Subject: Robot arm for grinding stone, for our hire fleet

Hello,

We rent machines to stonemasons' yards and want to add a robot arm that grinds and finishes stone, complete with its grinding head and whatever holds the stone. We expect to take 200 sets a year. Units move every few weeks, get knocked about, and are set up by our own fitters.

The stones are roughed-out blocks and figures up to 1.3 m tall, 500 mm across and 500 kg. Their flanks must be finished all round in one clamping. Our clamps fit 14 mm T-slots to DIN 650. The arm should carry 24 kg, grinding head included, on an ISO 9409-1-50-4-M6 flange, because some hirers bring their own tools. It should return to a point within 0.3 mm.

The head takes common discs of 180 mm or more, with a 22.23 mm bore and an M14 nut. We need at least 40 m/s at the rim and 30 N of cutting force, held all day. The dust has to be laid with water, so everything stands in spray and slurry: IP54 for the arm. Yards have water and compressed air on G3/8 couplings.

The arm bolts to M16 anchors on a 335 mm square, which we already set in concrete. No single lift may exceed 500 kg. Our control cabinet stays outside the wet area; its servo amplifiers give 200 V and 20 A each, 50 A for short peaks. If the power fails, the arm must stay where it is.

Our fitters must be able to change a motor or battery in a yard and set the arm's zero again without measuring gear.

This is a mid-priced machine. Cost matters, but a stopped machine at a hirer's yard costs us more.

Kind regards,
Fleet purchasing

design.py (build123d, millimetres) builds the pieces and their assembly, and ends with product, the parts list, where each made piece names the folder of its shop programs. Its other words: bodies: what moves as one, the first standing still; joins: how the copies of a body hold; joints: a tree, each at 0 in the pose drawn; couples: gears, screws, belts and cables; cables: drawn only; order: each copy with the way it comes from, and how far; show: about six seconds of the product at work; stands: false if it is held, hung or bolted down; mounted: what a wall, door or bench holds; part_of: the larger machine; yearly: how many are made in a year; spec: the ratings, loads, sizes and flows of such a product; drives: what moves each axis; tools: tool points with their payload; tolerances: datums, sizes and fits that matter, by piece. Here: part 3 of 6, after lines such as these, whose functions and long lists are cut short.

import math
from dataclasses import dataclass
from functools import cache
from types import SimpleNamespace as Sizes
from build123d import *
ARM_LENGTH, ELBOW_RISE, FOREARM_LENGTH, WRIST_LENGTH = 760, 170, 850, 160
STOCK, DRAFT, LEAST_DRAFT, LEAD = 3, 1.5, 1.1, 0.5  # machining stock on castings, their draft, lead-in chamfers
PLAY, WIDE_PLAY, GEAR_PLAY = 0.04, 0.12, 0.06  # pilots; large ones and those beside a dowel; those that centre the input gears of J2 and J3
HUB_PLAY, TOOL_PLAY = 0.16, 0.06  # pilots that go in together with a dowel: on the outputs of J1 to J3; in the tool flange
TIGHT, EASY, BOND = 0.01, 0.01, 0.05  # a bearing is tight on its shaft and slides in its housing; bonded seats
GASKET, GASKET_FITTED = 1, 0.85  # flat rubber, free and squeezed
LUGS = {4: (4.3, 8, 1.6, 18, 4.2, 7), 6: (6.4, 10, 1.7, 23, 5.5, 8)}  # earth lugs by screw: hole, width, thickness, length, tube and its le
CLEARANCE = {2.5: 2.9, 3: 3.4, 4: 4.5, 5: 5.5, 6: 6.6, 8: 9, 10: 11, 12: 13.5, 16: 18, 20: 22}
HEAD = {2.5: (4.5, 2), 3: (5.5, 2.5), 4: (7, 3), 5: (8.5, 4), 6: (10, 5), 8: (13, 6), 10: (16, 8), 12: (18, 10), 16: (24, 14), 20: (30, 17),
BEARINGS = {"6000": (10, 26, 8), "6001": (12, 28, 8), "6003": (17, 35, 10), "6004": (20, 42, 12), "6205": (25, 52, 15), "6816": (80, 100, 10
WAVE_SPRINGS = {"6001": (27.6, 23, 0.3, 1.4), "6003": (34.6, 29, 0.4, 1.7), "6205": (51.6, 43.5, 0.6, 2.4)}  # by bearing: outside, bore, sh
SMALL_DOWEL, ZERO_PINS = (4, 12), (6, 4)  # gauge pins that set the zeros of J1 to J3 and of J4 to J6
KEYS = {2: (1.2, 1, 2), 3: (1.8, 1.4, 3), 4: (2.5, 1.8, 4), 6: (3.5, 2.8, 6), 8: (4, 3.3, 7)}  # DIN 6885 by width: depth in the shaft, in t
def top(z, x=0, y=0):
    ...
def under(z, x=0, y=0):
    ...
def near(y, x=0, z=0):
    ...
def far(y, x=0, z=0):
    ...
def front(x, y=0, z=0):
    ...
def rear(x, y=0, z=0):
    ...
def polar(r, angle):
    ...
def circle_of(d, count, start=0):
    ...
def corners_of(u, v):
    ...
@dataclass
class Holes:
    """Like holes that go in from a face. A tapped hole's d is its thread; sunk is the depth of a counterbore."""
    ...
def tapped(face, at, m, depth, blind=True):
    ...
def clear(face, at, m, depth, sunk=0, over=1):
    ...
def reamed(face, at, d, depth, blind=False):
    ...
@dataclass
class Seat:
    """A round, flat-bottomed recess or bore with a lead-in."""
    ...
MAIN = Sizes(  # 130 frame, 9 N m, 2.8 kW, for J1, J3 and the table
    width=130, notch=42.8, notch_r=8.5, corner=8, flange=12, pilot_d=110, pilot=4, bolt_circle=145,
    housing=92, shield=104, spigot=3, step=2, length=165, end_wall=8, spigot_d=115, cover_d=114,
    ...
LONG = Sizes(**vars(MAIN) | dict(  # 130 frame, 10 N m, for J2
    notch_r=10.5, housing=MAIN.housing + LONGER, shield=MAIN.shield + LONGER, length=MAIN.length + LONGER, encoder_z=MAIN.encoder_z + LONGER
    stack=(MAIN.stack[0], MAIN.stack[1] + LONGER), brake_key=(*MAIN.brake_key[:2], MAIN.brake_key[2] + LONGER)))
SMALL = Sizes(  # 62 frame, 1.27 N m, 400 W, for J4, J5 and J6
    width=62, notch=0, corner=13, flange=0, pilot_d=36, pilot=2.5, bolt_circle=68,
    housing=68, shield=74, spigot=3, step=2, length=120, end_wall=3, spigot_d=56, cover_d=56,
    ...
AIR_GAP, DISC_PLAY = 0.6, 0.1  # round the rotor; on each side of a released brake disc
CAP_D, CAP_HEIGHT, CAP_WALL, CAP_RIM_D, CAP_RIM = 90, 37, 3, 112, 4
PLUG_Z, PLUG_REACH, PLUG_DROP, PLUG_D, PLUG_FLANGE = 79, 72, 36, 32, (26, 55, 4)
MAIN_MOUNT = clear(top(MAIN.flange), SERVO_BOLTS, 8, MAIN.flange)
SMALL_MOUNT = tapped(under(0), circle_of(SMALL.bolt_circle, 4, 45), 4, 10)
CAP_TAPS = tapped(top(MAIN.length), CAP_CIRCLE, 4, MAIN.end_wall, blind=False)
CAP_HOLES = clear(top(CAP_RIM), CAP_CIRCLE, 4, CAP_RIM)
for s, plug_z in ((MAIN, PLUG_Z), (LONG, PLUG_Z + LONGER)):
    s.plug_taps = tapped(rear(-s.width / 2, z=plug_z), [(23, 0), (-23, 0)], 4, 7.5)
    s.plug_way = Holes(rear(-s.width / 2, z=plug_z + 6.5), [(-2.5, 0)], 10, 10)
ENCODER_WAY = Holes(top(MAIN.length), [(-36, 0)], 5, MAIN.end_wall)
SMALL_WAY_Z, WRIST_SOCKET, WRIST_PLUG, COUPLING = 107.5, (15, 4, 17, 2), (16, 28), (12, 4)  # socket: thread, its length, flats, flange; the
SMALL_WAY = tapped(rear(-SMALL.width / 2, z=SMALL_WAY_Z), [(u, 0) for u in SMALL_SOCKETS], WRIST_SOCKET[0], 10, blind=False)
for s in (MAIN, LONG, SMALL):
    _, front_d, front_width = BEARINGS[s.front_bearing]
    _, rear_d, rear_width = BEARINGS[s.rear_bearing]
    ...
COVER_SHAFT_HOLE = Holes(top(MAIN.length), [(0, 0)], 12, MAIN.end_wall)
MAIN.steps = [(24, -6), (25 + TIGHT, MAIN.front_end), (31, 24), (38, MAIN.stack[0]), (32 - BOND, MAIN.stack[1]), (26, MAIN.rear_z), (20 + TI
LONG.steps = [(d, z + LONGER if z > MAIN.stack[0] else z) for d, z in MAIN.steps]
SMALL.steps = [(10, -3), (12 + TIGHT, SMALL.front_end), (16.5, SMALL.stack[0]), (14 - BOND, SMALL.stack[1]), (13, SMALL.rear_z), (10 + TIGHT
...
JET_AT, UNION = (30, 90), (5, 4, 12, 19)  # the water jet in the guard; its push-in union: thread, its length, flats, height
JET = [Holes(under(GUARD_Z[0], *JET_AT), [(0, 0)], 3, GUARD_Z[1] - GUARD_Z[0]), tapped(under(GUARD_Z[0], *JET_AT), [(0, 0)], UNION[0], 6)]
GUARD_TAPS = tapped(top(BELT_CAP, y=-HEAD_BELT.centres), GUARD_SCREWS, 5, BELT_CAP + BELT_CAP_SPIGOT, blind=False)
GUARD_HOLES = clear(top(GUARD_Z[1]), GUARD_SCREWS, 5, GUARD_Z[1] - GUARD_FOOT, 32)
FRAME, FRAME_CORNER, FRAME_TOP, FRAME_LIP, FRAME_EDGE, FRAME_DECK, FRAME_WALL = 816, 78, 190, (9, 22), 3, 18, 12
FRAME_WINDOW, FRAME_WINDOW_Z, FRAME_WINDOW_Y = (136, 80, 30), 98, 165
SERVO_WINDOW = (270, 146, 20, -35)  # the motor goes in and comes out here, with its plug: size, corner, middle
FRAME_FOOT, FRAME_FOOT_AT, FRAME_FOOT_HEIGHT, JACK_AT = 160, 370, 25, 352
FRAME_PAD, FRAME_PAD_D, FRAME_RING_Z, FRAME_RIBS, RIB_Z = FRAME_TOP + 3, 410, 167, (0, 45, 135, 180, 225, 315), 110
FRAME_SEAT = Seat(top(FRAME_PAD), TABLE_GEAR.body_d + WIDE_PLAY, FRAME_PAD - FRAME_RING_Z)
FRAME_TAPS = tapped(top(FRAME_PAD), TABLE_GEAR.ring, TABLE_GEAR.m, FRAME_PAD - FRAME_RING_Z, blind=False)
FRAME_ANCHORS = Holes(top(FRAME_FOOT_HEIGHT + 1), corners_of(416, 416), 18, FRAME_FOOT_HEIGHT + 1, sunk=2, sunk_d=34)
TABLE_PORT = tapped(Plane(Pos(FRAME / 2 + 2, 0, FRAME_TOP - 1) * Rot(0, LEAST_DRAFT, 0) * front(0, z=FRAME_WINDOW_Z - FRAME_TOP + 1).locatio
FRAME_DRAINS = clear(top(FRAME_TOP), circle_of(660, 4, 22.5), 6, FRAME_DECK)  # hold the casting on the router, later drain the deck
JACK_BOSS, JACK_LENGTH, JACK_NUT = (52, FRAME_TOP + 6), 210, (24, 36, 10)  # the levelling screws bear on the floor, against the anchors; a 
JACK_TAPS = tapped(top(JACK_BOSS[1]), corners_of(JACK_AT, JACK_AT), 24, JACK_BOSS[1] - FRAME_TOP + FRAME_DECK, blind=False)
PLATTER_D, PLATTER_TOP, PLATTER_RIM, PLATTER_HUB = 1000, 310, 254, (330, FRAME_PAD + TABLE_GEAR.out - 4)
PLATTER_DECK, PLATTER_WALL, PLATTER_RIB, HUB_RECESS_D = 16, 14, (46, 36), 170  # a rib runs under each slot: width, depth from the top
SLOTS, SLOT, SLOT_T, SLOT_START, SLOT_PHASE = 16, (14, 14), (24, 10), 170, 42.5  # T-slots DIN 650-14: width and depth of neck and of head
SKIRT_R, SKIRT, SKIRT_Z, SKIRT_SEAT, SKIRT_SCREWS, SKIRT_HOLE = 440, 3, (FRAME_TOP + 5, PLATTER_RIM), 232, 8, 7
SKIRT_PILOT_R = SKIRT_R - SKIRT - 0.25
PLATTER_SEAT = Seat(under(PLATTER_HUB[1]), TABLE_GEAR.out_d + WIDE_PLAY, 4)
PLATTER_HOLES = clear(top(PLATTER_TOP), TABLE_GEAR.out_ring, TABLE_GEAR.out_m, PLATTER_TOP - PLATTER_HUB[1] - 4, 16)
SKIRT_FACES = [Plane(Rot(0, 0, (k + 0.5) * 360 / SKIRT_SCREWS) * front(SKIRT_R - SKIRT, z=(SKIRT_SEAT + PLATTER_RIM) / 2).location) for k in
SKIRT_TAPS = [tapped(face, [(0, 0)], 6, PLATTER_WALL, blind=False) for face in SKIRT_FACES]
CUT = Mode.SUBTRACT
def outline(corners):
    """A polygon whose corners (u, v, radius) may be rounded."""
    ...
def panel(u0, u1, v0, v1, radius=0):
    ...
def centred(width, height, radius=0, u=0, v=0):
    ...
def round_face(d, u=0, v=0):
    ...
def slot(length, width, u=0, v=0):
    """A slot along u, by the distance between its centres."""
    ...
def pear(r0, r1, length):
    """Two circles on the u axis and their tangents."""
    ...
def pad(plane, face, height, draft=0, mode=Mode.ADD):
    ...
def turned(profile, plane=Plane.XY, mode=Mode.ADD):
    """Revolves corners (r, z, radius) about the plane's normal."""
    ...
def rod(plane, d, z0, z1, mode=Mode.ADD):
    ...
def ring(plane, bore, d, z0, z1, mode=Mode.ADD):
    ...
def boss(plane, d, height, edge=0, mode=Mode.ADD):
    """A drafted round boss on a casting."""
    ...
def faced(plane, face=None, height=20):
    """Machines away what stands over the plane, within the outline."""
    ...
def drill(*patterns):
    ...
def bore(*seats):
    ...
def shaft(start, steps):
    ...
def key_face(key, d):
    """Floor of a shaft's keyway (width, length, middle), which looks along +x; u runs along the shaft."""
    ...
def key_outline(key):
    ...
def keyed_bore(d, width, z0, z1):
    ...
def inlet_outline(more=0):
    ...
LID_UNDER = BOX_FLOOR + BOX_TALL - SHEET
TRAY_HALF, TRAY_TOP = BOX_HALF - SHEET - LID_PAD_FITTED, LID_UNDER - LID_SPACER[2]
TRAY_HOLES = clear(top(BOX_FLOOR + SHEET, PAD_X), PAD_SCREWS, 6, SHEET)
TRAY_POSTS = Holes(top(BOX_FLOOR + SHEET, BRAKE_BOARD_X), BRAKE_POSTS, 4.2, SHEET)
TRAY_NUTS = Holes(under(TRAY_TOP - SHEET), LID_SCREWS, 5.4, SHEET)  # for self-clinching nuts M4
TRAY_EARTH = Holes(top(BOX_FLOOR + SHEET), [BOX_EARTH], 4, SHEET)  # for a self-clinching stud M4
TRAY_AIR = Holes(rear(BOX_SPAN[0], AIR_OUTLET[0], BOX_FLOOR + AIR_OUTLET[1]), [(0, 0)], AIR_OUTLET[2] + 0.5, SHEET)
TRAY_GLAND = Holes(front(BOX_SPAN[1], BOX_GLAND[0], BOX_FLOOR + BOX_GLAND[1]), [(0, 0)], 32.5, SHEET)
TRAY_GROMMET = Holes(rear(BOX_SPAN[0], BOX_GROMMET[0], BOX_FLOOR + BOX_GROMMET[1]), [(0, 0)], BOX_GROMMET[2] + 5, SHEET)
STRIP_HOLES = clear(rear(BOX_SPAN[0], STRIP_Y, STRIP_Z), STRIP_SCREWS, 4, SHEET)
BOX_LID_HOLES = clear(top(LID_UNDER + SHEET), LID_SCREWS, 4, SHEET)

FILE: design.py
def make_junction_box():
    (x0, x1), t = BOX_SPAN, SHEET
    with BuildPart() as tray:
        pad(near(TRAY_HALF), panel(x0, x1, BOX_FLOOR, TRAY_TOP, 2 * t), 2 * TRAY_HALF)
        pad(near(TRAY_HALF), panel(x0 + t, x1 - t, BOX_FLOOR + t, TRAY_TOP - t, t), 2 * TRAY_HALF, mode=CUT)
        pad(near(TRAY_HALF), panel(x0 + BOX_LIP, x1 - BOX_LIP, TRAY_TOP - 2 * t, TRAY_TOP + t), 2 * TRAY_HALF, mode=CUT)
        pad(top(BOX_FLOOR), inlet_outline(), t, mode=CUT)
        drill(TRAY_HOLES, TRAY_POSTS, TRAY_NUTS, TRAY_EARTH, TRAY_AIR, TRAY_GLAND, TRAY_GROMMET, STRIP_HOLES)
    return tray.part


def make_junction_lid():
    (x0, x1), t, crown = LID_SPAN, SHEET, LID_UNDER + SHEET
    with BuildPart() as lid:
        pad(front(x0), outline([(-BOX_HALF, BOX_FLOOR), (BOX_HALF, BOX_FLOOR), (BOX_HALF, crown, 2 * t), (-BOX_HALF, crown, 2 * t)]), x1 - x0)
        pad(front(x0), outline([(t - BOX_HALF, BOX_FLOOR), (BOX_HALF - t, BOX_FLOOR), (BOX_HALF - t, LID_UNDER, t), (t - BOX_HALF, LID_UNDER, t)]), x1 - x0, mode=CUT)
        drill(BOX_LID_HOLES)
    return lid.part


PAD_SPAN = (BOX_SPAN[0] - PAD_BEYOND, BOX_SPAN[1] + PAD_BEYOND)


def lid_pad_outline():
    return panel(*PAD_SPAN, 0, LID_UNDER - LID_PAD - BOX_FLOOR)


def make_lid_pad():  # the box's edges sink into it
    with BuildPart() as foam:
        pad(Plane.XY, lid_pad_outline(), LID_PAD)
    return foam.part


def roof_pad_outline():
    with BuildSketch() as foam:
        add(panel(*PAD_SPAN, 2 * SHEET - BOX_HALF, BOX_HALF - 2 * SHEET))
        with Locations(*LID_SCREWS):
            Circle(LID_SPACER[1] / 2 - 0.15, mode=CUT)  # the foam holds the spacers captive
    return foam.sketch.face()


def make_roof_pad():  # lies on the side pads, and the box's lips sink into it
    with BuildPart() as foam:
        pad(Plane.XY, roof_pad_outline(), LID_PAD)
    return foam.part


# ================================================================ forearm
ROLL_STEPS = [(ROLL_RIM_D, RING_FRONT - ROLL_BACK), (ROLL_D, ROLL_THICK), (NECK_SEAT.d - WIDE_PLAY, ROLL_THICK + 3)]
ROLL_SEATS = [Seat(under(-3), J4_GEAR.out_d + WIDE_PLAY, 3), Seat(under(0), TUBE_D, ROLL_THICK + 3)]
TUBE_STEPS = [(TUBE_D - 0.6, -2), (TUBE_D - BOND, ROLL_THICK + 3)]


def make_roll_flange():
    with BuildPart() as flange:
        shaft(-3, ROLL_STEPS)
        bore(*ROLL_SEATS)
        drill(ROLL_HOLES, ROLL_TAPS, ROLL_DOWEL, ROLL_PIN, ROLL_ZERO)
    return flange.part


def make_roll_tube():  # lines the spinning bore of the J4 reducer
    with BuildPart() as tube:
        shaft(TUBE_END - ROLL_BACK, TUBE_STEPS)
        rod(Plane.XY, TUBE_BORE, -200, 200, CUT)
    return tube.part


def fore_outline(inset=0):
    """The forearm's side, which its covers share."""
    h, corner = FORE_HALF - inset, FORE_CORNER - inset
    with BuildSketch() as side:
        add(outline([(FORE_BACK + inset, -h, corner), (FOREARM_LENGTH, -h), (FOREARM_LENGTH, h), (FORE_BACK + inset, h, corner)]))
        add(round_face(2 * h, FOREARM_LENGTH))
    return side.sketch.face()


def flare_sections(inset):
    rows = [(FLARE[0], 2 * NECK_R + 0.2, 2 * NECK_R + 0.2, NECK_R - 1), (FLARE[0] + 30, 114, 113, 52), (FORE_BACK + 12, 126, 121, 40), (FLARE[1], 130, 124, 30)]
    return [front(x).location * centred(w - 2 * inset, h - 2 * inset, r - inset) for x, w, h, r in rows]


@cache
def forearm_form():
    side, lean = FORE_SIDE + 3.5, 1.5
    with BuildPart() as box:
        pad(near(side), fore_outline(), 2 * side)
        pad(front(FORE_BACK - 1), outline([(side, 0), (side - lean, 70), (lean - side, 70), (-side, 0), (lean - side, -70), (side - lean, -70)]), 500, mode=Mode.INTERSECT)
        pad(near(side), outline([(FORE_BACK, 0), (FORE_BACK + lean, -70), (1000, -70), (1000, 70), (FORE_BACK + lean, 70)]), 2 * side, mode=Mode.INTERSECT)
        for way in (1, -1):
            pad(Plane.XY, panel(FORK_ROOT, 1000, -FORK_GAP, FORK_GAP, 8), way * (FORE_HALF + 1), -LEAST_DRAFT, CUT)
    with BuildPart() as form:
        r = ROLL_D / 2
        rod(front(0), ROLL_D, ROLL_FRONT - 5, NECK_FLANGE + 5)
        pad(near(r + 1), outline([(ROLL_FRONT - 4, 0), (ROLL_FRONT - 2, -r - 1), (NECK_FLANGE + 2, -r - 1), (NECK_FLANGE + 4, 0), (NECK_FLANGE + 2, r + 1), (ROLL_FRONT - 2, r + 1)]), ROLL_D + 2, mode=Mode.INTERSECT)
        turned([(0, NECK_FLANGE), (NECK_R + 3, NECK_FLANGE), (NECK_R + 3, NECK_FLANGE + 4), (NECK_R, NECK_FLANGE + 10, 8), (NECK_R, FLARE[0] + 8), (0, FLARE[0] + 8)], front(0))
        loft(flare_sections(0))
        add(box.part)
    return form.part


@cache
def forearm_room():
    with BuildPart() as room:
        pad(front(FORE_ROOM[0]), centred(2 * (FORE_SIDE - 10), 2 * (FORE_HALF - FORE_WALL), 10), FORE_ROOM[1] - FORE_ROOM[0])
        fillet(room.edges().filter_by(Axis.X, reverse=True), 6)
        r = NECK_R - FORE_WALL
        turned([(0, ROLL_FRONT - 5), (r, ROLL_FRONT - 5), (r, FLARE[0] + 20), (r + 4, FORE_ROOM[0] + 8), (0, FORE_ROOM[0] + 8)], front(0))
        for plane, (x, length, height) in ((near(0), SERVICE_WINDOW), (near(0), MOTOR_WINDOW), (far(0), FAR_WINDOW)):
            pad(plane, centred(length, height, 10, x), FORE_SIDE + 5)
        rod(near(0, FOREARM_LENGTH), J5_GEAR.body_d - 2 * STOCK, -FORE_SIDE - 5, FORE_SIDE + 5)
    return room.part


def make_forearm():
    with BuildPart() as forearm:
        add(forearm_form())
        add(forearm_room(), mode=CUT)
        faced(rear(ROLL_FRONT))
        ring(front(NECK_FLANGE), 2 * NECK_R + 6, ROLL_D + 10, 0, 8, CUT)
        for side in (near(-FORE_SIDE), far(FORE_SIDE)):
            faced(side, panel(FORE_BACK - 10, 1000, -100, 100))
        bore(NECK_SEAT, *J5_SEATS, *TRUNNION_SEATS)
        drill(NECK_HOLES, NECK_DOWEL, *COVER_TAPS, J5_TAPS, MOTOR_PLATE_TAPS, FORE_ZERO)
    return forearm.part


@cache
def side_cover_form():
    with BuildPart() as form:
        pad(top(-2), fore_outline(), COVER_HEIGHT + 2, DRAFT)
        fillet(form.faces().sort_by(Axis.Z)[-1].edges(), COVER_EDGE)
    return form.part


@cache
def side_cover_room():
    with BuildPart() as room:
        pad(top(-2), fore_outline(COVER_RIM), COVER_HEIGHT - COVER_WALL + 2, 2)
        fillet(room.faces().sort_by(Axis.Z)[-1].edges(), 4)
        for v in CLAMP_SCREWS:
            boss(under(COVER_HEIGHT - 1, TOOL_CLAMP_X, v), TOOL_CLAMP_BOSS[0], TOOL_CLAMP_BOSS[1] - 1, 2, CUT)
        for u, v in COVER_SCREWS:
            boss(under(COVER_HEIGHT, u, v), COVER_BOSS, COVER_HEIGHT + 2, mode=CUT)
            fillet(room.edges(Select.NEW).filter_by_position(Axis.Z, 0, COVER_HEIGHT), COVER_BOSS_FILLET)
    return room.part


def side_cover(*more):
    with BuildPart() as cover:
        add(side_cover_form())
        add(side_cover_room(), mode=CUT)
        faced(under(0))
        for (u, v), angle in zip(COVER_SCREWS, COVER_OUTWARD):
            pad(top(COVER_SEAT, u, v), Rot(0, 0, angle) * slot(12, COVER_NOTCH, 6), COVER_HEIGHT, mode=CUT)
        drill(COVER_HOLES, *more)
    return cover.part


def make_belt_cover():
    return side_cover()


def make_lead_cover():
    return side_cover(TOOL_CLAMP_TAPS)


def gasket_outline():
    with BuildSketch() as gasket:
        add(fore_outline(0.3))
        add(fore_outline(COVER_RIM), mode=CUT)
        with Locations(*COVER_SCREWS):
            Circle(CLEARANCE[4] / 2, mode=CUT)
    return gasket.sketch.face()


def make_cover_gasket():
    with BuildPart() as gasket:
        pad(Plane.XY, gasket_outline(), GASKET)
    return gasket.part


def motor_plate_outline():
    with BuildSketch() as plate:
        add(centred(*MOTOR_PLATE_SIZE, 6))
        Circle(SMALL.pilot_d / 2 + 0.15, mode=CUT)
        for u, v in MOTOR_PLATE_SCREWS:
            add(slot(MOTOR_PLATE_SLOT, CLEARANCE[4], u, v), mode=CUT)
    return plate.sketch.face()


def make_motor_plate():  # slides to tension the J5 belt
    with BuildPart() as plate:
        pad(Plane.XY, motor_plate_outline(), MOTOR_PLATE)
        drill(MOTOR_PLATE_HOLES)
    return plate.part


# ================================================================ wrist
@cache
def wrist_form():
    side, lean = WRIST_SIDE + 3.5, 1.5
    with BuildPart() as form:
        turned([(0, -side - 1), (WRIST_R - lean, -side - 1), (WRIST_R, 0), (WRIST_R - lean, side + 1), (0, side + 1)], far(0))
        pad(front(-70), outline([(side, 0), (side - lean, 60), (lean - side, 60), (-side, 0), (lean - side, -60), (side - lean, -60)]), 140, mode=Mode.INTERSECT)
        turned([(0, 0), (NOSE_R, 0), (NOSE_R, J6_SEAT + 2), (0, J6_SEAT + 4)], front(0))
    return form.part


@cache
def wrist_room():
    with BuildPart() as room:
        pad(front(WRIST_BACK), centred(WRIST_ROOM, WRIST_ROOM, WRIST_ROOM_R), J6_SEAT - J6_BORE.depth + 1 - WRIST_BACK)
        fillet(room.faces().sort_by(Axis.X)[0].edges(), 10)
        rod(front(J6_SEAT), J6_GEAR.body_d - 2 * STOCK, 0.5 - J6_BORE.depth, 5)
        rod(far(0), TRUNNION_PILOT - 2 * STOCK, 0, WRIST_SIDE + 3)
    return room.part


def make_wrist_body():
    with BuildPart() as wrist:
        add(wrist_form())
        add(wrist_room(), mode=CUT)
        for face in (near(-WRIST_SIDE), far(WRIST_SIDE), front(J6_SEAT)):
            faced(face)
        bore(J5_OUT_SEAT, TRUNNION_SEAT, J6_BORE)
        drill(J5_OUT_HOLES, TRUNNION_TAPS, J6_TAPS, J5_PIN, WRIST_TAP, NOSE_TAP, *WRIST_ZEROS)
    return wrist.part


TRUNNION_STEPS = [(TRUNNION_PILOT - PLAY, 0), (BEARINGS["6816"][0] + 3 * TIGHT, TRUNNION_LENGTH - TRUNNION_LIP[1]), (TRUNNION_LIP[0], TRUNNION_LENGTH)]


def make_trunnion():
    with BuildPart() as trunnion:
        shaft(-4, TRUNNION_STEPS)
        bore(Seat(top(TRUNNION_LENGTH), TRUNNION_BORE, TRUNNION_LENGTH + 4, 1))
        drill(TRUNNION_HOLES)
    return trunnion.part


J6_PLATE_STEPS = [(J6_GEAR.body_d - PLAY, J6_PLATE)]


def make_motor_ring():  # carries the J6 motor on its reducer
    with BuildPart() as plate:
        shaft(0, J6_PLATE_STEPS)
        bore(Seat(under(0), SMALL.pilot_d + PLAY, J6_PLATE))
        drill(*J6_PLATE_HOLES)
    return plate.part


FLANGE_STEPS = [(FLANGE_D, 0)]
FLANGE_SEATS = [Seat(top(0), REGISTER[0], REGISTER[1]), Seat(under(-FLANGE_THICK - 2), J6_GEAR.out_d + WIDE_PLAY, 2)]

def make_tool_flange():
    with BuildPart() as flange:
        shaft(-FLANGE_THICK - 2, FLANGE_STEPS)
        bore(*FLANGE_SEATS)
        drill(FLANGE_HOLES, FLANGE_TAPS, FLANGE_PIN, J6_PIN, FLANGE_ZERO)
    return flange.part


# ================================================================ grinding head
ADAPTER_STEPS = [(REGISTER[0] - TOOL_PLAY, 0), (ADAPTER_D, ADAPTER_PLATE)]
ADAPTER_SEAT = Seat(top(ADAPTER_PLATE), ADAPTER_PILOT, 3)
NECK_TIP = math.ceil(HEAD_REACH + ADAPTER_NECK / 2 * math.tan(math.radians(HEAD_ANGLE))) - 4
NECK_STEPS = [(ADAPTER_PILOT - PLAY, ADAPTER_PLATE), (ADAPTER_D, ADAPTER_PLATE + ADAPTER_RING), (ADAPTER_NECK, NECK_TIP)]


def make_tool_plate():
    with BuildPart() as plate:
        shaft(1 - REGISTER[1], ADAPTER_STEPS)
        bore(ADAPTER_SEAT)
        drill(ADAPTER_HOLES, ADAPTER_TAPS, ADAPTER_PIN)
    return plate.part


def make_tool_neck():
    with BuildPart() as neck:
        shaft(ADAPTER_PLATE - 2.5, NECK_STEPS)
        split(bisect_by=SLANT, keep=Keep.BOTTOM)
        drill(ADAPTER_NECK_HOLES, SLANT_TAPS, CLIP_TAP, NECK_TAP)
    return neck.part


def head_outline(inset=0):
    return Rot(0, 0, 90) * pear(HEAD_R - inset, LOBE_R - inset, HEAD_BELT.centres)


def motor_slot(width):
    return Rot(0, 0, 90) * slot(MOTOR_SLIDE[1] - MOTOR_SLIDE[0], width, sum(MOTOR_SLIDE) / 2)


def make_head_lid():
    with BuildPart() as lid:
        pad(Plane.XY, head_outline(), HEAD_LID)
        for (u, v), width in MOTOR_SLOTS:
            pad(top(0, u, v), motor_slot(width), HEAD_LID, mode=CUT)
        drill(*LID_HOLES, HEAD_HOLES)
    return lid.part


def make_head_case():
    with BuildPart() as case:
        pad(top(HEAD_LID), head_outline(), HEAD_FRONT - HEAD_LID)
        chamfer(case.faces().sort_by(Axis.Z)[-1].edges(), 1)
        pad(top(HEAD_LID), head_outline(HEAD_WALL), HEAD_ROOM - HEAD_LID, mode=CUT)
        bore(*QUILL_SEATS, BELT_WINDOW)
        drill(HEAD_TAPS, HEAD_PIN_HOLES, QUILL_TAPS, BELT_CAP_TAPS)
    return case.part


BELT_CAP_STEPS = [(BELT_WINDOW.d - PLAY, 0), (BELT_CAP_D, BELT_CAP)]


def make_belt_cap():  # closes the case's window and carries the guard
    with BuildPart() as cap:
        shaft(-BELT_CAP_SPIGOT, BELT_CAP_STEPS)
        drill(BELT_CAP_HOLES, GUARD_TAPS)
    return cap.part


QUILL_STEPS = [(QUILL_PILOT - PLAY, HEAD_FRONT), (QUILL_FLANGE[0], HEAD_FRONT + QUILL_FLANGE[1]), (QUILL_D, QUILL_END)]
NOSE_BORES = [Seat(top(QUILL_END), *NOSE_SEAL[1:]), Seat(top(QUILL_END - NOSE_SEAL[2]), BEARINGS[NOSE_BEARING][1] + EASY, QUILL_END - NOSE_SEAL[2] - NOSE_Z), Seat(top(NOSE_Z), QUILL_WAY, NOSE_Z - QUILL_BACK, 0)]
TAIL_BORE = Seat(under(QUILL_BACK), BEARINGS[TAIL_BEARING][1] + EASY, TAIL_END + WAVE_SPRINGS[TAIL_BEARING][3] - QUILL_BACK)


def make_quill():
    with BuildPart() as quill:
        shaft(QUILL_BACK, QUILL_STEPS)
        bore(*NOSE_BORES, TAIL_BORE)
        rod(top(NOSE_END), BORE_CLIP.groove, 0, BORE_CLIP.slot, CUT)
        drill(QUILL_HOLES)
    return quill.part


SPINDLE_KEYS = [(SPINDLE_KEY, SPINDLE_STEPS[0][0]), (FLANGE_KEY, SPINDLE_STEPS[-3][0])]


def make_spindle():
    with BuildPart() as spindle:
        shaft(SPINDLE_BACK, SPINDLE_STEPS)
        ring(top(TAIL_Z), SHAFT_CLIP.groove, QUILL_WAY, -SHAFT_CLIP.slot, 0, CUT)
        for key, d in SPINDLE_KEYS:
            pad(key_face(key, d), key_outline(key), 5, mode=CUT)
        drill(SPINDLE_TAP)
    return spindle.part


BACKING_PROFILE = [(LABYRINTH[1] / 2 - LEAD, BACKING_Z - LABYRINTH[2]), (LABYRINTH[1] / 2, BACKING_Z - LABYRINTH[2] + LEAD), (LABYRINTH[1] / 2, DISC_Z - 10), (BACKING_D / 2 - 1, DISC_Z - 7), (BACKING_D / 2, DISC_Z - 6),
                   (BACKING_D / 2, DISC_Z - LEAD), (BACKING_D / 2 - LEAD, DISC_Z)]
BACKING_SEATS = [Seat(under(BACKING_PROFILE[0][1]), LABYRINTH[0], LABYRINTH[2]), Seat(under(BACKING_Z), DISC_BORE, BACKING)]


def make_backing_flange():
    with BuildPart() as flange:
        turned([(0, BACKING_PROFILE[0][1]), *BACKING_PROFILE, (0, DISC_Z)])
        bore(*BACKING_SEATS)
        keyed_bore(DISC_BORE, FLANGE_KEY[0], BACKING_Z, DISC_Z)
        drill(SPANNER_HOLES)
    return flange.part


def guard_outline(inner):
    (a, b), (c, d) = polar(inner, 90 - GUARD_ANGLE), polar(GUARD_R[1], 90 - GUARD_ANGLE)
    with BuildSketch() as arc:
        with BuildLine():
            ThreePointArc((c, d), (0, GUARD_R[1]), (-c, d))
            Line((-c, d), (-a, b))
            ThreePointArc((-a, b), (0, inner), (a, b))
            Line((a, b), (c, d))
        make_face()
        fillet(arc.vertices().group_by(Axis.Y)[-1], 2.5)
    return arc.sketch.face()


def make_disc_guard():
    with BuildPart() as guard:
        pad(top(GUARD_FOOT), centred(*GUARD_POST[:2], 8, 0, GUARD_POST[2]), GUARD_Z[0] - GUARD_FOOT)
        pad(top(GUARD_Z[0]), guard_outline(GUARD_R[0]), GUARD_Z[2] - GUARD_Z[0])
        rod(top(GUARD_Z[1]), 2 * (GUARD_R[1] - GUARD_LIP), 0, 40, CUT)
        for holes in (GUARD_HOLES, *JET):
            drill(holes)
    return guard.part


# ================================================================ servo motors
def servo_outline(s):
    """The motor's section: a square, with a notch over each mounting screw on the main size."""
    if not s.notch:
        return centred(s.width, s.width, s.corner)
    h, n, corners = s.width / 2, s.notch, []
    for k in range(4):
        for u, v, r in ((h, n, 2), (n, n, s.notch_r), (n, h, 2)):
            for _ in range(k):
                u, v = -v, u
            corners.append((u, v, r))
    return outline(corners)


def servo_housing(s):
    with BuildPart() as housing:
        pad(Plane.XY, servo_outline(s), s.housing)
        shaft(-s.pilot, [(s.pilot_d, 1)])
        if s.flange:
            pad(Plane.XY, centred(s.width, s.width, s.corner), s.flange)
            drill(MAIN_MOUNT, s.plug_taps, s.plug_way)
        else:
            drill(SMALL_MOUNT)
        bore(s.seal_seat, *s.bores)
        drill(s.tie_taps)
    return housing.part


def servo_shield(s):
    with BuildPart() as shield:
        pad(top(s.housing), servo_outline(s), s.shield - s.housing)
        shaft(s.spigot_z, [(s.spigot_d - PLAY, s.housing + 1)])
        shaft(s.shield - 1, [(s.cover_d - PLAY, s.brake_z)])
        bore(*s.shield_seats)
        drill(*s.shield_holes)
    return shield.part


def servo_cover(s):
    with BuildPart() as cover:
        pad(top(s.shield), servo_outline(s), s.length - s.shield)
        bore(s.cover_room)
        drill(s.cover_holes, *((CAP_TAPS, s.encoder_taps, ENCODER_WAY, COVER_SHAFT_HOLE) if s is MAIN else (SMALL_WAY,)))
    return cover.part


def servo_shaft(s):
    with BuildPart() as rotor_shaft:
        shaft(-s.shaft, s.steps)
        for key, d in ((s.key, s.shaft_d), (s.brake_key, s.brake_bore)):
            pad(key_face(key, d), key_outline(key), 6, mode=CUT)
        drill(s.end_tap)
    return rotor_shaft.part


def make_main_servo_housing():
    return servo_housing(MAIN)


def make_main_servo_shield():
    return servo_shield(MAIN)


def make_main_servo_cover():
    return servo_cover(MAIN)


def make_main_servo_shaft():
    return servo_shaft(MAIN)


def make_shoulder_servo_housing():
    return servo_housing(LONG)


def make_shoulder_servo_shaft():
    return servo_shaft(LONG)


def make_wrist_servo_housing():
    return servo_housing(SMALL)


def make_wrist_servo_shield():
    return servo_shield(SMALL)


def make_wrist_servo_cover():
    return servo_cover(SMALL)


def make_wrist_servo_shaft():
    return servo_shaft(SMALL)


CAP_PROFILE = [(CAP_RIM_D / 2, 0), (CAP_RIM_D / 2, CAP_RIM - LEAD), (CAP_RIM_D / 2 - LEAD, CAP_RIM), (CAP_D / 2, CAP_RIM), (CAP_D / 2, CAP_HEIGHT - 3), (CAP_D / 2 - 3, CAP_HEIGHT)]
CAP_ROOM = Seat(under(0), CAP_D - 2 * CAP_WALL, CAP_HEIGHT - CAP_WALL - 1)


def make_encoder_cap():
    with BuildPart() as cap:
        turned([(0, 0), *CAP_PROFILE, (0, CAP_HEIGHT)])
        bore(CAP_ROOM)
        drill(CAP_HOLES)
    return cap.part


# ================================================================ rotary table
def frame_windows():
    sides = ((near(0, z=FRAME_WINDOW_Z), [0]), (front(0, z=FRAME_WINDOW_Z), [-FRAME_WINDOW_Y, FRAME_WINDOW_Y]), (rear(0, z=FRAME_WINDOW_Z), [-FRAME_WINDOW_Y, FRAME_WINDOW_Y]))
    return [(plane, centred(*FRAME_WINDOW, u)) for plane, places in sides for u in places] + [(far(0, z=FRAME_PAD - TABLE_GEAR.drop), centred(*SERVO_WINDOW))]


@cache
def frame_form():
    lip, lip_height = FRAME_LIP
    with BuildPart() as form:
        for height, draft in ((lip_height - FRAME_EDGE, 2), (-FRAME_EDGE, 35)):
            pad(under(FRAME_TOP - FRAME_EDGE), centred(FRAME + 2 * lip, FRAME + 2 * lip, FRAME_CORNER + lip), height, draft)
        pad(under(FRAME_TOP - 1), centred(FRAME + 4, FRAME + 4, FRAME_CORNER + 2), FRAME_TOP - 1 + STOCK, LEAST_DRAFT)
        for x, y in corners_of(FRAME_FOOT_AT, FRAME_FOOT_AT):
            pad(top(-STOCK, x, y), centred(FRAME_FOOT, FRAME_FOOT, 12), FRAME_FOOT_HEIGHT + STOCK, 2)
        for x, y in JACK_TAPS.at:
            boss(top(FRAME_TOP - 1, x, y), JACK_BOSS[0], JACK_BOSS[1] + STOCK - FRAME_TOP + 1)
        boss(top(FRAME_TOP - 1), FRAME_PAD_D, FRAME_PAD + STOCK - FRAME_TOP + 1)
    return form.part


@cache
def frame_room():
    inside, roof = FRAME - 2 * FRAME_WALL - 3, FRAME_TOP - FRAME_DECK
    with BuildPart() as room:
        pad(top(-STOCK), centred(inside, inside, FRAME_CORNER - FRAME_WALL), roof + STOCK, LEAST_DRAFT)
        fillet(room.faces().sort_by(Axis.Z)[-1].edges(), 6)
        rod(Plane.XY, FRAME_PAD_D, FRAME_RING_Z, FRAME_TOP, CUT)
        for angle in FRAME_RIBS:
            end = 470 if angle % 90 else inside / 2 + 5
            pad(Plane(Rot(0, 0, angle) * near(5).location), outline([(FRAME_PAD_D / 2 - 20, FRAME_TOP), (FRAME_PAD_D / 2 - 20, FRAME_RING_Z + 2), (260, RIB_Z), (end - 40 * bool(angle % 90), RIB_Z), (end, roof - 12), (end, FRAME_TOP)]), 10, mode=CUT)
        rod(Plane.XY, TABLE_GEAR.body_d - 2 * STOCK, 0, FRAME_PAD + STOCK)
        for plane, window in frame_windows():
            pad(plane.offset(inside / 2 - 6), window, 28)
    return room.part


def make_table_frame():
    with BuildPart() as frame:
        add(frame_form())
        add(frame_room(), mode=CUT)
        faced(under(0))
        faced(top(FRAME_PAD), round_face(FRAME_PAD_D + 30))
        faced(top(JACK_BOSS[1]))
        bore(FRAME_SEAT)
        drill(FRAME_TAPS, FRAME_DRAINS, FRAME_ANCHORS, JACK_TAPS, TABLE_PORT)
    return frame.part


@cache
def platter_casting():
    r, seat, (hub_d, hub_z) = PLATTER_D / 2, SKIRT_R - SKIRT, PLATTER_HUB
    crown, rim, deck, wall, (rib_width, rib_depth) = PLATTER_TOP + STOCK, PLATTER_RIM - STOCK, PLATTER_TOP - PLATTER_DECK, PLATTER_WALL, PLATTER_RIB
    with BuildPart() as casting:
        turned([(0, crown), (r + 4, crown), (r + 2.5, rim), (r - wall + 1, rim, 3), (r - wall - 1, deck, 6), (seat + 11, deck, 6), (seat + 9, rim, 2), (seat + 3.5, rim), (seat + 3, SKIRT_SEAT, 2),
                (seat - wall + 2, SKIRT_SEAT, 3), (seat - wall, deck, 6), (hub_d / 2 + 2, deck, 10), (hub_d / 2, hub_z - STOCK), (HUB_RECESS_D / 2, hub_z - STOCK), (HUB_RECESS_D / 2 - 3, deck, 10), (0, deck)])
        with BuildPart(mode=Mode.PRIVATE) as rib:
            pad(under(deck + 1), panel(hub_d / 2 - 20, r - wall / 2, -rib_width / 2, rib_width / 2), rib_depth - PLATTER_DECK + 1, 4)
        with PolarLocations(0, SLOTS, SLOT_PHASE):
            add(rib.part)
    return casting.part


def make_platter():
    (width, depth), (head, head_depth), r = SLOT, SLOT_T, PLATTER_D / 2
    with BuildPart() as platter:
        add(platter_casting())
        faced(top(PLATTER_TOP))
        faced(under(PLATTER_HUB[1]), round_face(PLATTER_HUB[0] + 30))
        ring(Plane.XY, 2 * SKIRT_PILOT_R, 2 * r + 20, SKIRT_SEAT - 5, PLATTER_RIM, CUT)
        ring(Plane.XY, 2 * r, 2 * r + 20, 0, PLATTER_TOP, CUT)
        chamfer(platter.faces().sort_by(Axis.Z)[-1].edges(), 1)
        with BuildPart(mode=Mode.PRIVATE) as t_slot:
            run = r + 20 - SLOT_START
            pad(top(PLATTER_TOP), slot(run, width, SLOT_START + run / 2), -depth)
            pad(top(PLATTER_TOP - depth), slot(run, head, SLOT_START + run / 2), -head_depth)
        with PolarLocations(0, SLOTS, SLOT_PHASE):
            add(t_slot.part, mode=CUT)
        bore(PLATTER_SEAT)
        drill(PLATTER_HOLES, *SKIRT_TAPS)
    return platter.part


def make_table_skirt():
    with BuildPart() as skirt:
        ring(Plane.XY, 2 * (SKIRT_R - SKIRT), 2 * SKIRT_R, *SKIRT_Z)
        drill(*[Holes(face.offset(SKIRT + 1), [(0, 0)], SKIRT_HOLE, SKIRT + 2) for face in SKIRT_FACES])
    return skirt.part


# ================================================================ bought parts
def hexagon(across):
    return outline(circle_of(across / math.cos(math.pi / 6), 6))


@cache
def make_socket_screw(m, length):  # ISO 4762
    head, key = HEAD[m]
    with BuildPart() as screw:
        turned([(0, -length), (m * 0.38, -length), (m / 2, m * 0.12 - length), (m / 2, 0), (head / 2, 0), (head / 2, m * 0.9), (head / 2 - m * 0.08, m), (0, m)])
        pad(top(m), hexagon(key), -0.55 * m, mode=CUT)
    return screw.part


@cache
def make_button_screw(m, length):  # ISO 7380
    with BuildPart() as screw:
        turned([(0, -length), (m * 0.38, -length), (m / 2, m * 0.12 - length), (m / 2, 0), (m * 0.95, 0), (m * 0.95, m * 0.1), (m * 0.75, m * 0.38), (m * 0.42, m * 0.55), (0, m * 0.55)])
        pad(top(m * 0.55), hexagon(m * 0.62), -0.33 * m, mode=CUT)
    return screw.part


def make_hex_screw(m, length, across, head):  # ISO 4017
    with BuildPart() as screw:
        add(make_nut(m, across, head))
        turned([(0, -length), (m / 2 - 0.6, -length), (m / 2, 0.6 - length), (m / 2, head), (0, head)])
    return screw.part


def make_set_screw(m, length):  # ISO 4026
    with BuildPart() as screw:
        shaft(-length, [(m, 0)])
        pad(top(0), hexagon(m / 2), -0.4 * length, mode=CUT)
    return screw.part


def make_nut(m, across, height, collar=0):  # ISO 4032, or with a collar ISO 10511
    r, edge = across / 2, across / 16
    with BuildPart() as nut:
        pad(Plane.XY, hexagon(across), height)
        turned([(m / 2, 0), (r, 0), (1.17 * r, edge), (1.17 * r, height - edge), (r, height), (m / 2, height)], mode=Mode.INTERSECT)
        if collar:
            turned([(m / 2, height), (r - 0.25, height), (r - 0.8, height + collar), (m / 2, height + collar)])
    return nut.part


def make_clinch_nut():  # M4
    with BuildPart() as nut:
        turned([(2, -0.9), (TRAY_NUTS.d / 2, -0.9), (TRAY_NUTS.d / 2, 0), (3.95, 0), (3.95, 2), (2, 2)])
    return nut.part


def make_earth_stud():  # self-clinching, M4 x 8
    with BuildPart() as stud:
        turned([(0, 0), (2, 0), (2, 7.5), (1.55, 8), (0, 8)])
    return stud.part


def make_earth_lug(m):
    hole, width, thick, length, tube, barrel = LUGS[m]
    end = length - width / 2
    with BuildPart() as lug:
        rod(Plane.XY, width, 0, thick)
        pad(Plane.XY, outline([(0, -width / 2), (width / 2, -width / 2), (end - barrel + 1, -0.5), (end - barrel + 1, 0.5), (width / 2, width / 2), (0, width / 2)]), thick)
        rod(front(end, z=tube / 2 + 0.05), tube, -barrel, 0)
        rod(Plane.XY, hole, 0, thick, CUT)
    return lug.part


def make_anchor_rod():
    with BuildPart() as anchor:
        shaft(-ANCHOR_ROD, [(ANCHOR_M, 0)])
    return anchor.part


@cache
def make_washer(bore_d, d, height):
    with BuildPart() as washer:
        ring(Plane.XY, bore_d, d, 0, height)
    return washer.part


@cache
def make_dowel(d, length):  # ISO 2338, m6 in a hole reamed H7, with retaining compound
    with BuildPart() as dowel:
        shaft(0, [(d, length)])
    return dowel.part


@cache
def make_key(key):  # DIN 6885 A
    with BuildPart() as piece:
        pad(Plane.XY, key_outline(key), KEYS[key[0]][2])
    return piece.part


@cache
def make_bearing_ring(size, outer):
    d, outside, width = BEARINGS[size]
    race, ball = d + 0.32 * (outside - d), 0.15 * (outside - d)
    with BuildPart() as bearing:
        if outer:
            turned([(race / 2 + 0.1, 0.4), (outside / 2 - 2.2, 0.4), (outside / 2 - 2.2, 0), (outside / 2 - 0.3, 0), (outside / 2, 0.3), (outside / 2, width - 0.3), (outside / 2 - 0.3, width),
                    (outside / 2 - 2.2, width), (outside / 2 - 2.2, width - 0.4), (race / 2 + 0.1, width - 0.4)])
        else:
            ring(Plane.XY, d, race, 0, width)
        with Locations((0, 0, width / 2)):
            Torus((d + outside) / 4, ball if outer else ball + 0.1, mode=Mode.ADD if outer else CUT)
    return bearing.part


@cache
def make_wave_spring(bearing):
    """Three waves, pressed to its working height."""
    outside, bore_d, sheet, height = WAVE_SPRINGS[bearing]
    wave = lambda d: Edge.make_spline([(*polar(d / 2, a), (height - sheet) / 2 * (1 + math.cos(math.radians(3 * a)))) for a in range(0, 360, 10)], periodic=True)
    with BuildPart() as spring:
        extrude(Face.make_surface_from_curves(wave(bore_d), wave(outside)), amount=sheet, dir=(0, 0, 1))
    return spring.part


def make_circlip(clip):  # DIN 471 on a shaft, DIN 472 in a bore
    r, way = clip.groove / 2, -1 if clip.inside else 1
    hole_r, across = r + way * (clip.lug - clip.hole), clip.gap / 2 + clip.hole
    holes = [(side * across, -math.sqrt(hole_r ** 2 - across ** 2)) for side in (1, -1)]
    with BuildSketch() as flat:
        with Locations((0, way * 0.2 * clip.width)):
            Circle(r + way * 0.8 * clip.width)
        if clip.inside:
            with Locations(*holes):
                Circle(clip.hole, mode=CUT)
    with BuildPart() as circlip:
        if clip.inside:
            rod(Plane.XY, clip.groove, 0, clip.thick)
            pad(Plane.XY, flat.sketch.face(), clip.thick, mode=CUT)
        else:
            pad(Plane.XY, flat.sketch.face(), clip.thick)
            for u, v in holes:
                rod(top(0, u, v), 2 * clip.hole, 0, clip.thick)
            rod(Plane.XY, clip.groove, 0, clip.thick, CUT)
        pad(Plane.XY, panel(-clip.gap / 2 - 0.1, clip.gap / 2 + 0.1, -2 * r, 0), clip.thick, mode=CUT)
        drill(Holes(top(clip.thick), holes, clip.hole, clip.thick))
    return circlip.part


@cache
def make_lip_seal(size):  # DIN 3760
    r, outside, width = size[0] / 2, size[1] / 2, size[2]
    with BuildPart() as seal:
        turned([(r + 1, 0), (outside, 0), (outside, width), (outside - 1.5, width), (outside - 1.5, 1.5), (r + 2.5, 1.5), (r + 2.5, width - 1), (r + 0.8, width - 1), (r, width - 2.5), (r + 1, 2)])
    return seal.part


def make_screw_plug():
    d, length, collar_d, collar = SCREW_PLUG
    with BuildPart() as plug:
        shaft(-length, [(d, 0), (collar_d, collar)])
        pad(top(collar), hexagon(5), -5, mode=CUT)
    return plug.part


def make_grease_nipple():  # DIN 71412 A, M6
    with BuildPart() as nipple:
        turned([(0, -5.5), (3, -5.5), (3, 3), (2, 5), (2, 6.5), (3.25, 8), (2, 10.5), (0, 10.5)])
        pad(Plane.XY, hexagon(7), 3)
    return nipple.part


def make_buffer():
    with BuildPart() as buffer:
        turned([(0, -10), (4, -10), (4, 0), (BUFFER[0] / 2, 0), (BUFFER[0] / 2, BUFFER[1], 4), (0, BUFFER[1])])
    return buffer.part


# ---------------------------------------------------------------- inside the servo motors
def make_stator(s):
    with BuildPart() as stack:
        ring(Plane.XY, s.gap_d, s.stator_d, *s.stack)
        pad(top(s.stack[0]), stator_slots(s), s.stack[1] - s.stack[0], mode=CUT)
    return stack.part


def stator_slots(s):
    inner, outer = s.slots
    with BuildSketch() as slots:
        with PolarLocations(0, 12):
            Polygon(*[polar(r, a) for r, a in ((inner, -7), (outer, -8), (outer, 8), (inner, 7))], align=None)
    return slots.sketch

def make_windings(s):
    inner, outer, (z0, z1), edge = s.gap_d / 2 + 1.5, s.winding_d / 2, s.stack, s.winding / 2
    with BuildPart() as windings:
        for z, way in ((z0, -1), (z1, 1)):
            turned([(inner, z), (outer, z), (outer, z + way * s.winding, edge), (inner, z + way * s.winding, edge)])
        pad(top(z0), stator_slots(s), z1 - z0)
    return windings.part


def make_rotor(s):
    with BuildPart() as rotor:
        ring(Plane.XY, s.rotor_bore, s.gap_d - 2 * AIR_GAP, *s.stack)
        for k in range(10):  # gaps between the magnets
            pad(top(s.stack[0]), Rot(0, 0, 36 * k) * panel(s.gap_d * 0.42, s.gap_d, -s.gap_d / 50, s.gap_d / 50), s.stack[1] - s.stack[0], mode=CUT)
    return rotor.part


def make_brake_body(s):
    """Counter plate, spacers, armature and magnet."""
    (plate_bore, plate), armature = s.counter_plate, s.disc_z + s.disc[1] + DISC_PLAY
    with BuildPart() as brake:
        ring(Plane.XY, plate_bore, s.brake_d, s.brake_z, s.brake_z + plate)
        for u, v in s.brake_holes.at:
            rod(top(0, u, v), s.brake_d - s.brake_circle - 1, s.brake_z, armature + 1)
        ring(Plane.XY, math.ceil(1.16 * s.hub[0]) + 1, s.brake_d, armature, s.brake_z + s.brake)
        ring(top(armature + 0.8 * s.disc[1]), s.brake_d - 4, s.brake_d + 1, 0, 0.6, CUT)  # air gap behind the armature
        drill(s.brake_holes, *([s.encoder_taps] if s is SMALL else []))
    return brake.part


def make_brake_disc(s):
    """It slides on its hub, so that the armature can clamp it against the counter plate."""
    with BuildPart() as disc:
        rod(top(s.disc_z), s.disc[0], 0, s.disc[1])
        pad(top(s.disc_z), hexagon(s.hub[0] + PLAY), s.disc[1], mode=CUT)
    return disc.part


def make_brake_hub(s):
    (across, height), plate = s.hub, s.counter_plate[1]
    with BuildPart() as hub:
        rod(top(s.brake_z), s.collar_d, 0, plate)
        pad(top(s.brake_z + plate), hexagon(across), height - plate)
        keyed_bore(s.brake_bore, s.brake_key[0], s.brake_z, s.brake_z + height)
    return hub.part


def make_encoder_body(s):
    with BuildPart() as encoder:
        shaft(s.encoder_z, [(s.encoder_d, s.encoder_z + s.encoder)])
        rod(top(s.encoder_z), s.wheel_d + 2, 0, s.encoder - 2, CUT)
        drill(s.encoder_holes)
    return encoder.part


def make_encoder_wheel(s):
    z, r = s.encoder_z + 1, s.encoder_bore / 2
    with BuildPart() as wheel:
        end = s.steps[-1][1] - 1
        turned([(r, z), (r + 3, z), (r + 3, end - 2), (s.wheel_d / 2, end - 2), (s.wheel_d / 2, end), (r, end)])
    return wheel.part


def make_motor_plug():
    """Socket and swivelled plug on the motor's side; the cable leaves towards the mounting face."""
    face, (tall, wide, thick) = MAIN.plug_taps.face, PLUG_FLANGE
    with BuildPart() as plug:
        pad(face, centred(wide, tall, 4), thick)
        turned([(0, 1), (13, 1), (13, 16), (PLUG_D / 2 + 2, 16), (PLUG_D / 2 + 2, 38), (PLUG_D / 2 - 1, 40), (PLUG_D / 2 - 1, PLUG_REACH + 15, 9), (0, PLUG_REACH + 15)], face)
        turned([(0, 0), (13, 0), (13, 20), (14.5, 21), (14.5, PLUG_DROP - 4), (10, PLUG_DROP), (0, PLUG_DROP)], under(PLUG_Z, -MAIN.width / 2 - PLUG_REACH))
        drill(PLUG_HOLES)
    return plug.part


PLUG_HOLES = clear(MAIN.plug_taps.face.offset(PLUG_FLANGE[2]), MAIN.plug_taps.at, 4, PLUG_FLANGE[2])


def make_wrist_socket():
    thread, length, across, flange = WRIST_SOCKET
    with BuildPart() as socket:
        shaft(-length - 3, [(8, -length), (thread, 1)])
        pad(Plane.XY, Rot(0, 0, 30) * hexagon(across), flange)
        rod(top(flange), COUPLING[0], -COUPLING[1], 0, CUT)
    return socket.part


def make_wrist_plug():
    with BuildPart() as plug:
        shaft(-COUPLING[1], [(COUPLING[0], 0), (WRIST_PLUG[0], WRIST_PLUG[1] - 6), (11, WRIST_PLUG[1])])
    return plug.part


# ---------------------------------------------------------------- reducers
def reducer_case(g, inside):
    """Flange and body round the inside profile, which is given from the output end back."""
    body, flange = g.body_d / 2, g.flange_d / 2
    crown = [(body, g.flange), (body, g.collar)] if hasattr(g, "collar") else []
    turned([(body - LEAD, -g.depth), (body, LEAD - g.depth), (body, 0), (flange, 0), (flange, g.flange), *crown, *inside])
    drill(g.holes)


def make_cycloidal_case(g):
    with BuildPart() as case:
        reducer_case(g, [(g.out_d / 2 + 0.5, g.collar), (g.out_d / 2 + 0.5, -g.depth)])
    return case.part


def make_cycloidal_output(g):
    with BuildPart() as output:
        shaft(3 - g.depth, [(g.out_d, g.out)])
        rod(Plane.XY, INPUT_D + 1, -g.depth, g.out, CUT)
        drill(g.taps, reamed(top(g.out), g.dowel, 8, DOWEL_DEPTH))
    return output.part


INPUT_HOLE = clear(under(-MAIN.shaft - 22), [(0, 0)], 8, 22)


def make_cycloidal_input():
    """The input gear, on the motor's shaft."""
    with BuildPart() as gear:
        shaft(INPUT_HOLE.face.origin.Z, [(INPUT_D, PINION_TOP)])
        keyed_bore(MAIN.shaft_d, MAIN.key[0], -MAIN.shaft, PINION_TOP)
        drill(INPUT_HOLE)
    return gear.part


def make_j1_case():
    g = J1_GEAR
    body, inner = g.body_d / 2, g.out_d / 2 + 0.5
    with BuildPart() as case:
        turned([(inner, 5 - g.out), (body, 5 - g.out), (body, -g.flange), (g.flange_d / 2, -g.flange), (g.flange_d / 2, 0), (body, 0), (body, g.pilot - LEAD), (body - LEAD, g.pilot),
                (g.in_d / 2 + 0.5, g.pilot), (g.in_d / 2 + 0.5, 3), (inner, 3)])
        drill(g.holes, Holes(top(g.pilot), circle_of(g.way_circle, 6), g.way_d, g.pilot))
    return case.part


def make_j1_carrier():
    g = J1_GEAR
    with BuildPart() as carrier:
        shaft(-g.out, [(g.out_d, 2)])
        rod(Plane.XY, g.bore, -g.out, 2, CUT)
        drill(g.taps, reamed(under(-g.out), g.dowel, 10, DOWEL_DEPTH), Holes(top(2), [polar(g.way_circle / 2, g.way_angle)], g.way_d, g.out + 2))
    return carrier.part


def make_j1_input():
    g = J1_GEAR
    with BuildPart() as sleeve:
        shaft(-50, [(g.in_pilot, g.in_top - g.in_taps.depth), (g.in_d, g.in_top), (g.in_pilot, g.in_top + 4)])
        rod(Plane.XY, SLEEVE_D + 6, -50, 20, CUT)
        drill(g.in_taps)
    return sleeve.part


def make_j4_case():
    g = J4_GEAR
    with BuildPart() as case:
        reducer_case(g, [(g.out_d / 2 + 0.5, g.collar), (g.out_d / 2 + 0.5, 5), (g.in_d / 2 + 0.5, 5), (g.in_d / 2 + 0.5, -g.depth)])
    return case.part


def make_j4_output():
    g = J4_GEAR
    with BuildPart() as output:
        shaft(5.5, [(g.out_d, g.out)])
        rod(Plane.XY, g.shaft_d + 1, 0, g.out, CUT)
        drill(g.taps, reamed(top(g.out), g.dowel, SMALL_DOWEL[0], 8))
    return output.part


def make_j4_input():
    g = J4_GEAR
    with BuildPart() as generator:
        shaft(-g.in_end, [(g.in_d, 5), (g.shaft_d, g.out - 2)])
        rod(Plane.XY, g.bore, -g.in_end, g.out, CUT)
        drill(g.in_taps)
    return generator.part


def make_j5_case():
    g = J5_GEAR
    body, inner = g.body_d / 2, g.out_d / 2 + 0.5
    with BuildPart() as case:
        turned([(12.5, -g.flange - 3), (32, -g.flange - 3), (35, -g.flange), (g.flange_d / 2, -g.flange), (g.flange_d / 2, 0), (body, 0), (body, g.depth - LEAD), (body - LEAD, g.depth), (inner, g.depth), (inner, 0), (12.5, 0)])
        drill(g.holes)
    return case.part


def make_flat_output(g):
    with BuildPart() as output:
        shaft(0.5, [(g.out_d, g.out)])
        drill(g.taps, reamed(top(g.out), g.dowel, SMALL_DOWEL[0], 8), *([Holes(top(g.out), [(0, 0)], J6_KEY_WAY, g.out)] if g is J6_GEAR else []))
    return output.part


J5_KEY = (3, 10, -19)


def make_j5_input():
    g = J5_GEAR
    with BuildPart() as generator:
        shaft(-g.in_end, [(g.in_d, J5_BELT.face - g.in_end), (24, 0)])
        pad(key_face(J5_KEY, g.in_d), key_outline(J5_KEY), 3, mode=CUT)
    return generator.part


def make_j6_case():
    g = J6_GEAR
    with BuildPart() as case:
        reducer_case(g, [(g.out_d / 2 + 0.5, g.flange), (g.out_d / 2 + 0.5, 0), (12.5, 0), (12.5, -g.depth)])
        drill(g.plate_taps)
    return case.part


J6_INPUT_HOLE = clear(under(J6_MOTOR_X - J6_SEAT), [(0, 0)], 4, J6_SEAT - J6_MOTOR_X - SMALL.shaft, 6)


def make_j6_input():
    """The wave generator's hub, keyed to the motor's shaft and screwed against its end."""
    with BuildPart() as generator:
        shaft(J6_MOTOR_X - J6_SEAT, [(24, -5)])
        keyed_bore(SMALL.shaft_d, SMALL.key[0], -SMALL.shaft, -5)
        drill(J6_INPUT_HOLE)
    return generator.part


HUB_WAY = Holes(Plane(TABLE_GEAR.motor_taps.face.location * front(TABLE_GEAR.box, z=MAIN.key[2]).location), [(0, 0)], SCREW_PLUG[0], TABLE_GEAR.box - INPUT_D / 2 + 1)


def make_table_case():
    g = TABLE_GEAR
    with BuildPart() as case:
        reducer_case(g, [(g.out_d / 2 + 0.5, g.collar), (g.out_d / 2 + 0.5, -10), (0, -10), (0, -g.depth)])
        pad(under(1 - g.depth), panel(-g.box, g.box, -g.motor, g.box, 3), g.drop + g.box - g.depth + 1)
        rod(Plane.XY, 61, -g.drop - 30, 0, CUT)
        motor = far(g.motor, z=-g.drop)
        bore(Seat(motor, MAIN.pilot_d + PLAY, MAIN.pilot + 1), Seat(motor, INPUT_D + 1, g.motor, 0))
        drill(g.motor_taps, HUB_WAY)
    return case.part


def make_table_output():
    g = TABLE_GEAR
    with BuildPart() as output:
        shaft(-g.drop - 28, [(60, -9.5), (g.out_d, g.out)])
        drill(g.taps)
    return output.part


def make_table_input():
    """The bevel pinion with its keyed hub, on the motor's shaft."""
    with BuildPart() as pinion:
        shaft(31 - TABLE_GEAR.motor, [(INPUT_D, PINION_TOP)])
        keyed_bore(MAIN.shaft_d, MAIN.key[0], -MAIN.shaft, PINION_TOP)
        drill(HUB_SET)
    return pinion.part


# ---------------------------------------------------------------- belts and pulleys
def tip_r(belt, teeth):
    return teeth * belt.pitch / (2 * math.pi) - BELT_FORM[belt.pitch][0]


def set_screw_hole(belt, teeth, d, key):
    reach = tip_r(belt, teeth)
    return tapped(front(reach, z=belt.face / 2), [(0, 0)], SET_SCREW[0], reach - d / 2 - KEYS[key][1] + 0.1, blind=False)


def make_pulley(belt, teeth, d, key=0, *holes, rim=0):
    """Each pulley of a pair has one rim, on opposite sides, so that the belt slides on as the two are brought together."""
    r, groove = tip_r(belt, teeth), BELT_FORM[belt.pitch][2]
    with BuildSketch() as toothed:
        Circle(r)
        with PolarLocations(r, teeth, 180 / teeth):
            SlotOverall(2 * groove, 0.58 * belt.pitch, mode=CUT)
    with BuildPart() as pulley:
        pad(Plane.XY, toothed.sketch.face(), belt.face)
        rod(top(rim * (belt.face - PULLEY_RIM)), 2 * r + 5, 0, PULLEY_RIM)
        keyed_bore(d, key, 0, belt.face) if key else rod(Plane.XY, d, 0, belt.face, CUT)
        if holes:
            drill(*holes)
    return pulley.part


def make_j4_reducer_pulley():
    with BuildPart() as pulley:
        add(make_pulley(J4_BELT, J4_BELT.driven, J4_PULLEY_BORE, 0, J4_PULLEY_HOLES))
        ring(under(0), J4_GEAR.in_d + PLAY / 2, J4_PULLEY_COLLAR[0], 0, J4_PULLEY_COLLAR[1])
    return pulley.part


def make_belt(belt):
    """From the driven pulley at the origin to the motor's on +x."""
    r0, r1, thick = tip_r(belt, belt.driven) + 0.02, tip_r(belt, belt.driver) + 0.02, BELT_FORM[belt.pitch][1]
    with BuildPart() as loop:
        pad(top(PULLEY_ROOM / 2), pear(r0 + thick, r1 + thick, belt.centres), belt.width)
        pad(Plane.XY, pear(r0, r1, belt.centres), belt.face, mode=CUT)
    return loop.part


J4_SET = set_screw_hole(J4_BELT, J4_BELT.driver, SMALL.shaft_d, SMALL.key[0])
J5_SET = set_screw_hole(J5_BELT, J5_BELT.driver, SMALL.shaft_d, SMALL.key[0])
HEAD_KEY = (3, 14, HEAD_PULLEY_Z + HEAD_BELT.face / 2)
HEAD_SET = set_screw_hole(HEAD_BELT, HEAD_BELT.driver, HEAD_MOTOR_SHAFT[0], HEAD_KEY[0])


# ---------------------------------------------------------------- grinding head
def motor_port(name):
    """The mouth of a port, on the motor's side."""
    angle, z, _, length = MOTOR_PORTS[name]
    return Plane(Rot(0, 0, angle) * front(HEAD_MOTOR_D / 2 + length, z=z).location)


def make_spindle_motor():
    r, way = HEAD_MOTOR_D / 2, HEAD_MOTOR_SHAFT[0] / 2 + 0.2
    with BuildPart() as motor:
        turned([(0, -HEAD_MOTOR), (9, -HEAD_MOTOR), (9, 3 - HEAD_MOTOR), (r - 7, 3 - HEAD_MOTOR, 2), (r - 6, 12 - HEAD_MOTOR), (r, 14 - HEAD_MOTOR, 2), (r, 0), (HEAD_MOTOR_PILOT / 2, 0), (HEAD_MOTOR_PILOT / 2, 3),
                (way, 3), (way, -4), (14.3, -4), (14.3, 10 - HEAD_MOTOR), (0, 10 - HEAD_MOTOR)])
        for name, (_, _, d, length) in MOTOR_PORTS.items():
            rod(motor_port(name), d, -length - 1.5, 0)
        ring(Plane.XY, *JACKET, CUT)
        drill(HEAD_MOTOR_TAPS, *[Holes(motor_port(name), [(0, 0)], 4, MOTOR_PORTS[name][3] + 3) for name in ("water", "outlet")])
    return motor.part


def make_spindle_rotor():
    with BuildPart() as rotor:
        shaft(10.3 - HEAD_MOTOR, [(28, -4.3), HEAD_MOTOR_SHAFT])
        pad(key_face(HEAD_KEY, HEAD_MOTOR_SHAFT[0]), key_outline(HEAD_KEY), 3, mode=CUT)
    return rotor.part


def make_water_union():
    thread, length, across, height = UNION
    with BuildPart() as union:
        shaft(-length, [(thread, 0), (across - 0.2, height - 2.5), (10, height)])
        pad(Plane.XY, hexagon(across), 4)
        rod(Plane.XY, 2.5, -length, height, CUT)
    return union.part


def make_disc():
    with BuildPart() as disc:
        turned([(DISC_BORE / 2, 0), (DISC_D / 2, 0, 2), (DISC_D / 2, DISC, 2), (DISC_BORE / 2, DISC)])
    return disc.part


DISC_NUT_TAP = tapped(top(DISC_NUT[1]), [(0, 0)], 14, DISC_NUT[1], blind=False)


def make_disc_nut():
    with BuildPart() as nut:
        turned([(0, 0), (DISC_NUT[0] / 2, 0), (DISC_NUT[0] / 2, 4), (DISC_NUT[0] / 2 - 3, DISC_NUT[1]), (0, DISC_NUT[1])])
        drill(DISC_NUT_TAP, Holes(top(DISC_NUT[1]), circle_of(28, 4), 4, 5))
    return nut.part


# ---------------------------------------------------------------- connectors and cable fittings
SOCKET_HOLES = clear(top(SOCKET_FLANGE), SOCKET_SCREWS, 4, SOCKET_FLANGE)


def make_socket():
    with BuildPart() as socket:
        pad(Plane.XY, centred(43, 115, 4), SOCKET_FLANGE)
        pad(Plane.XY, centred(39, 92, 4), SOCKET_HEIGHT)
        pad(Plane.XY, centred(SOCKET_CUT[0] - 1, SOCKET_CUT[1] - 1, 3), -16)
        drill(SOCKET_HOLES)
    return socket.part
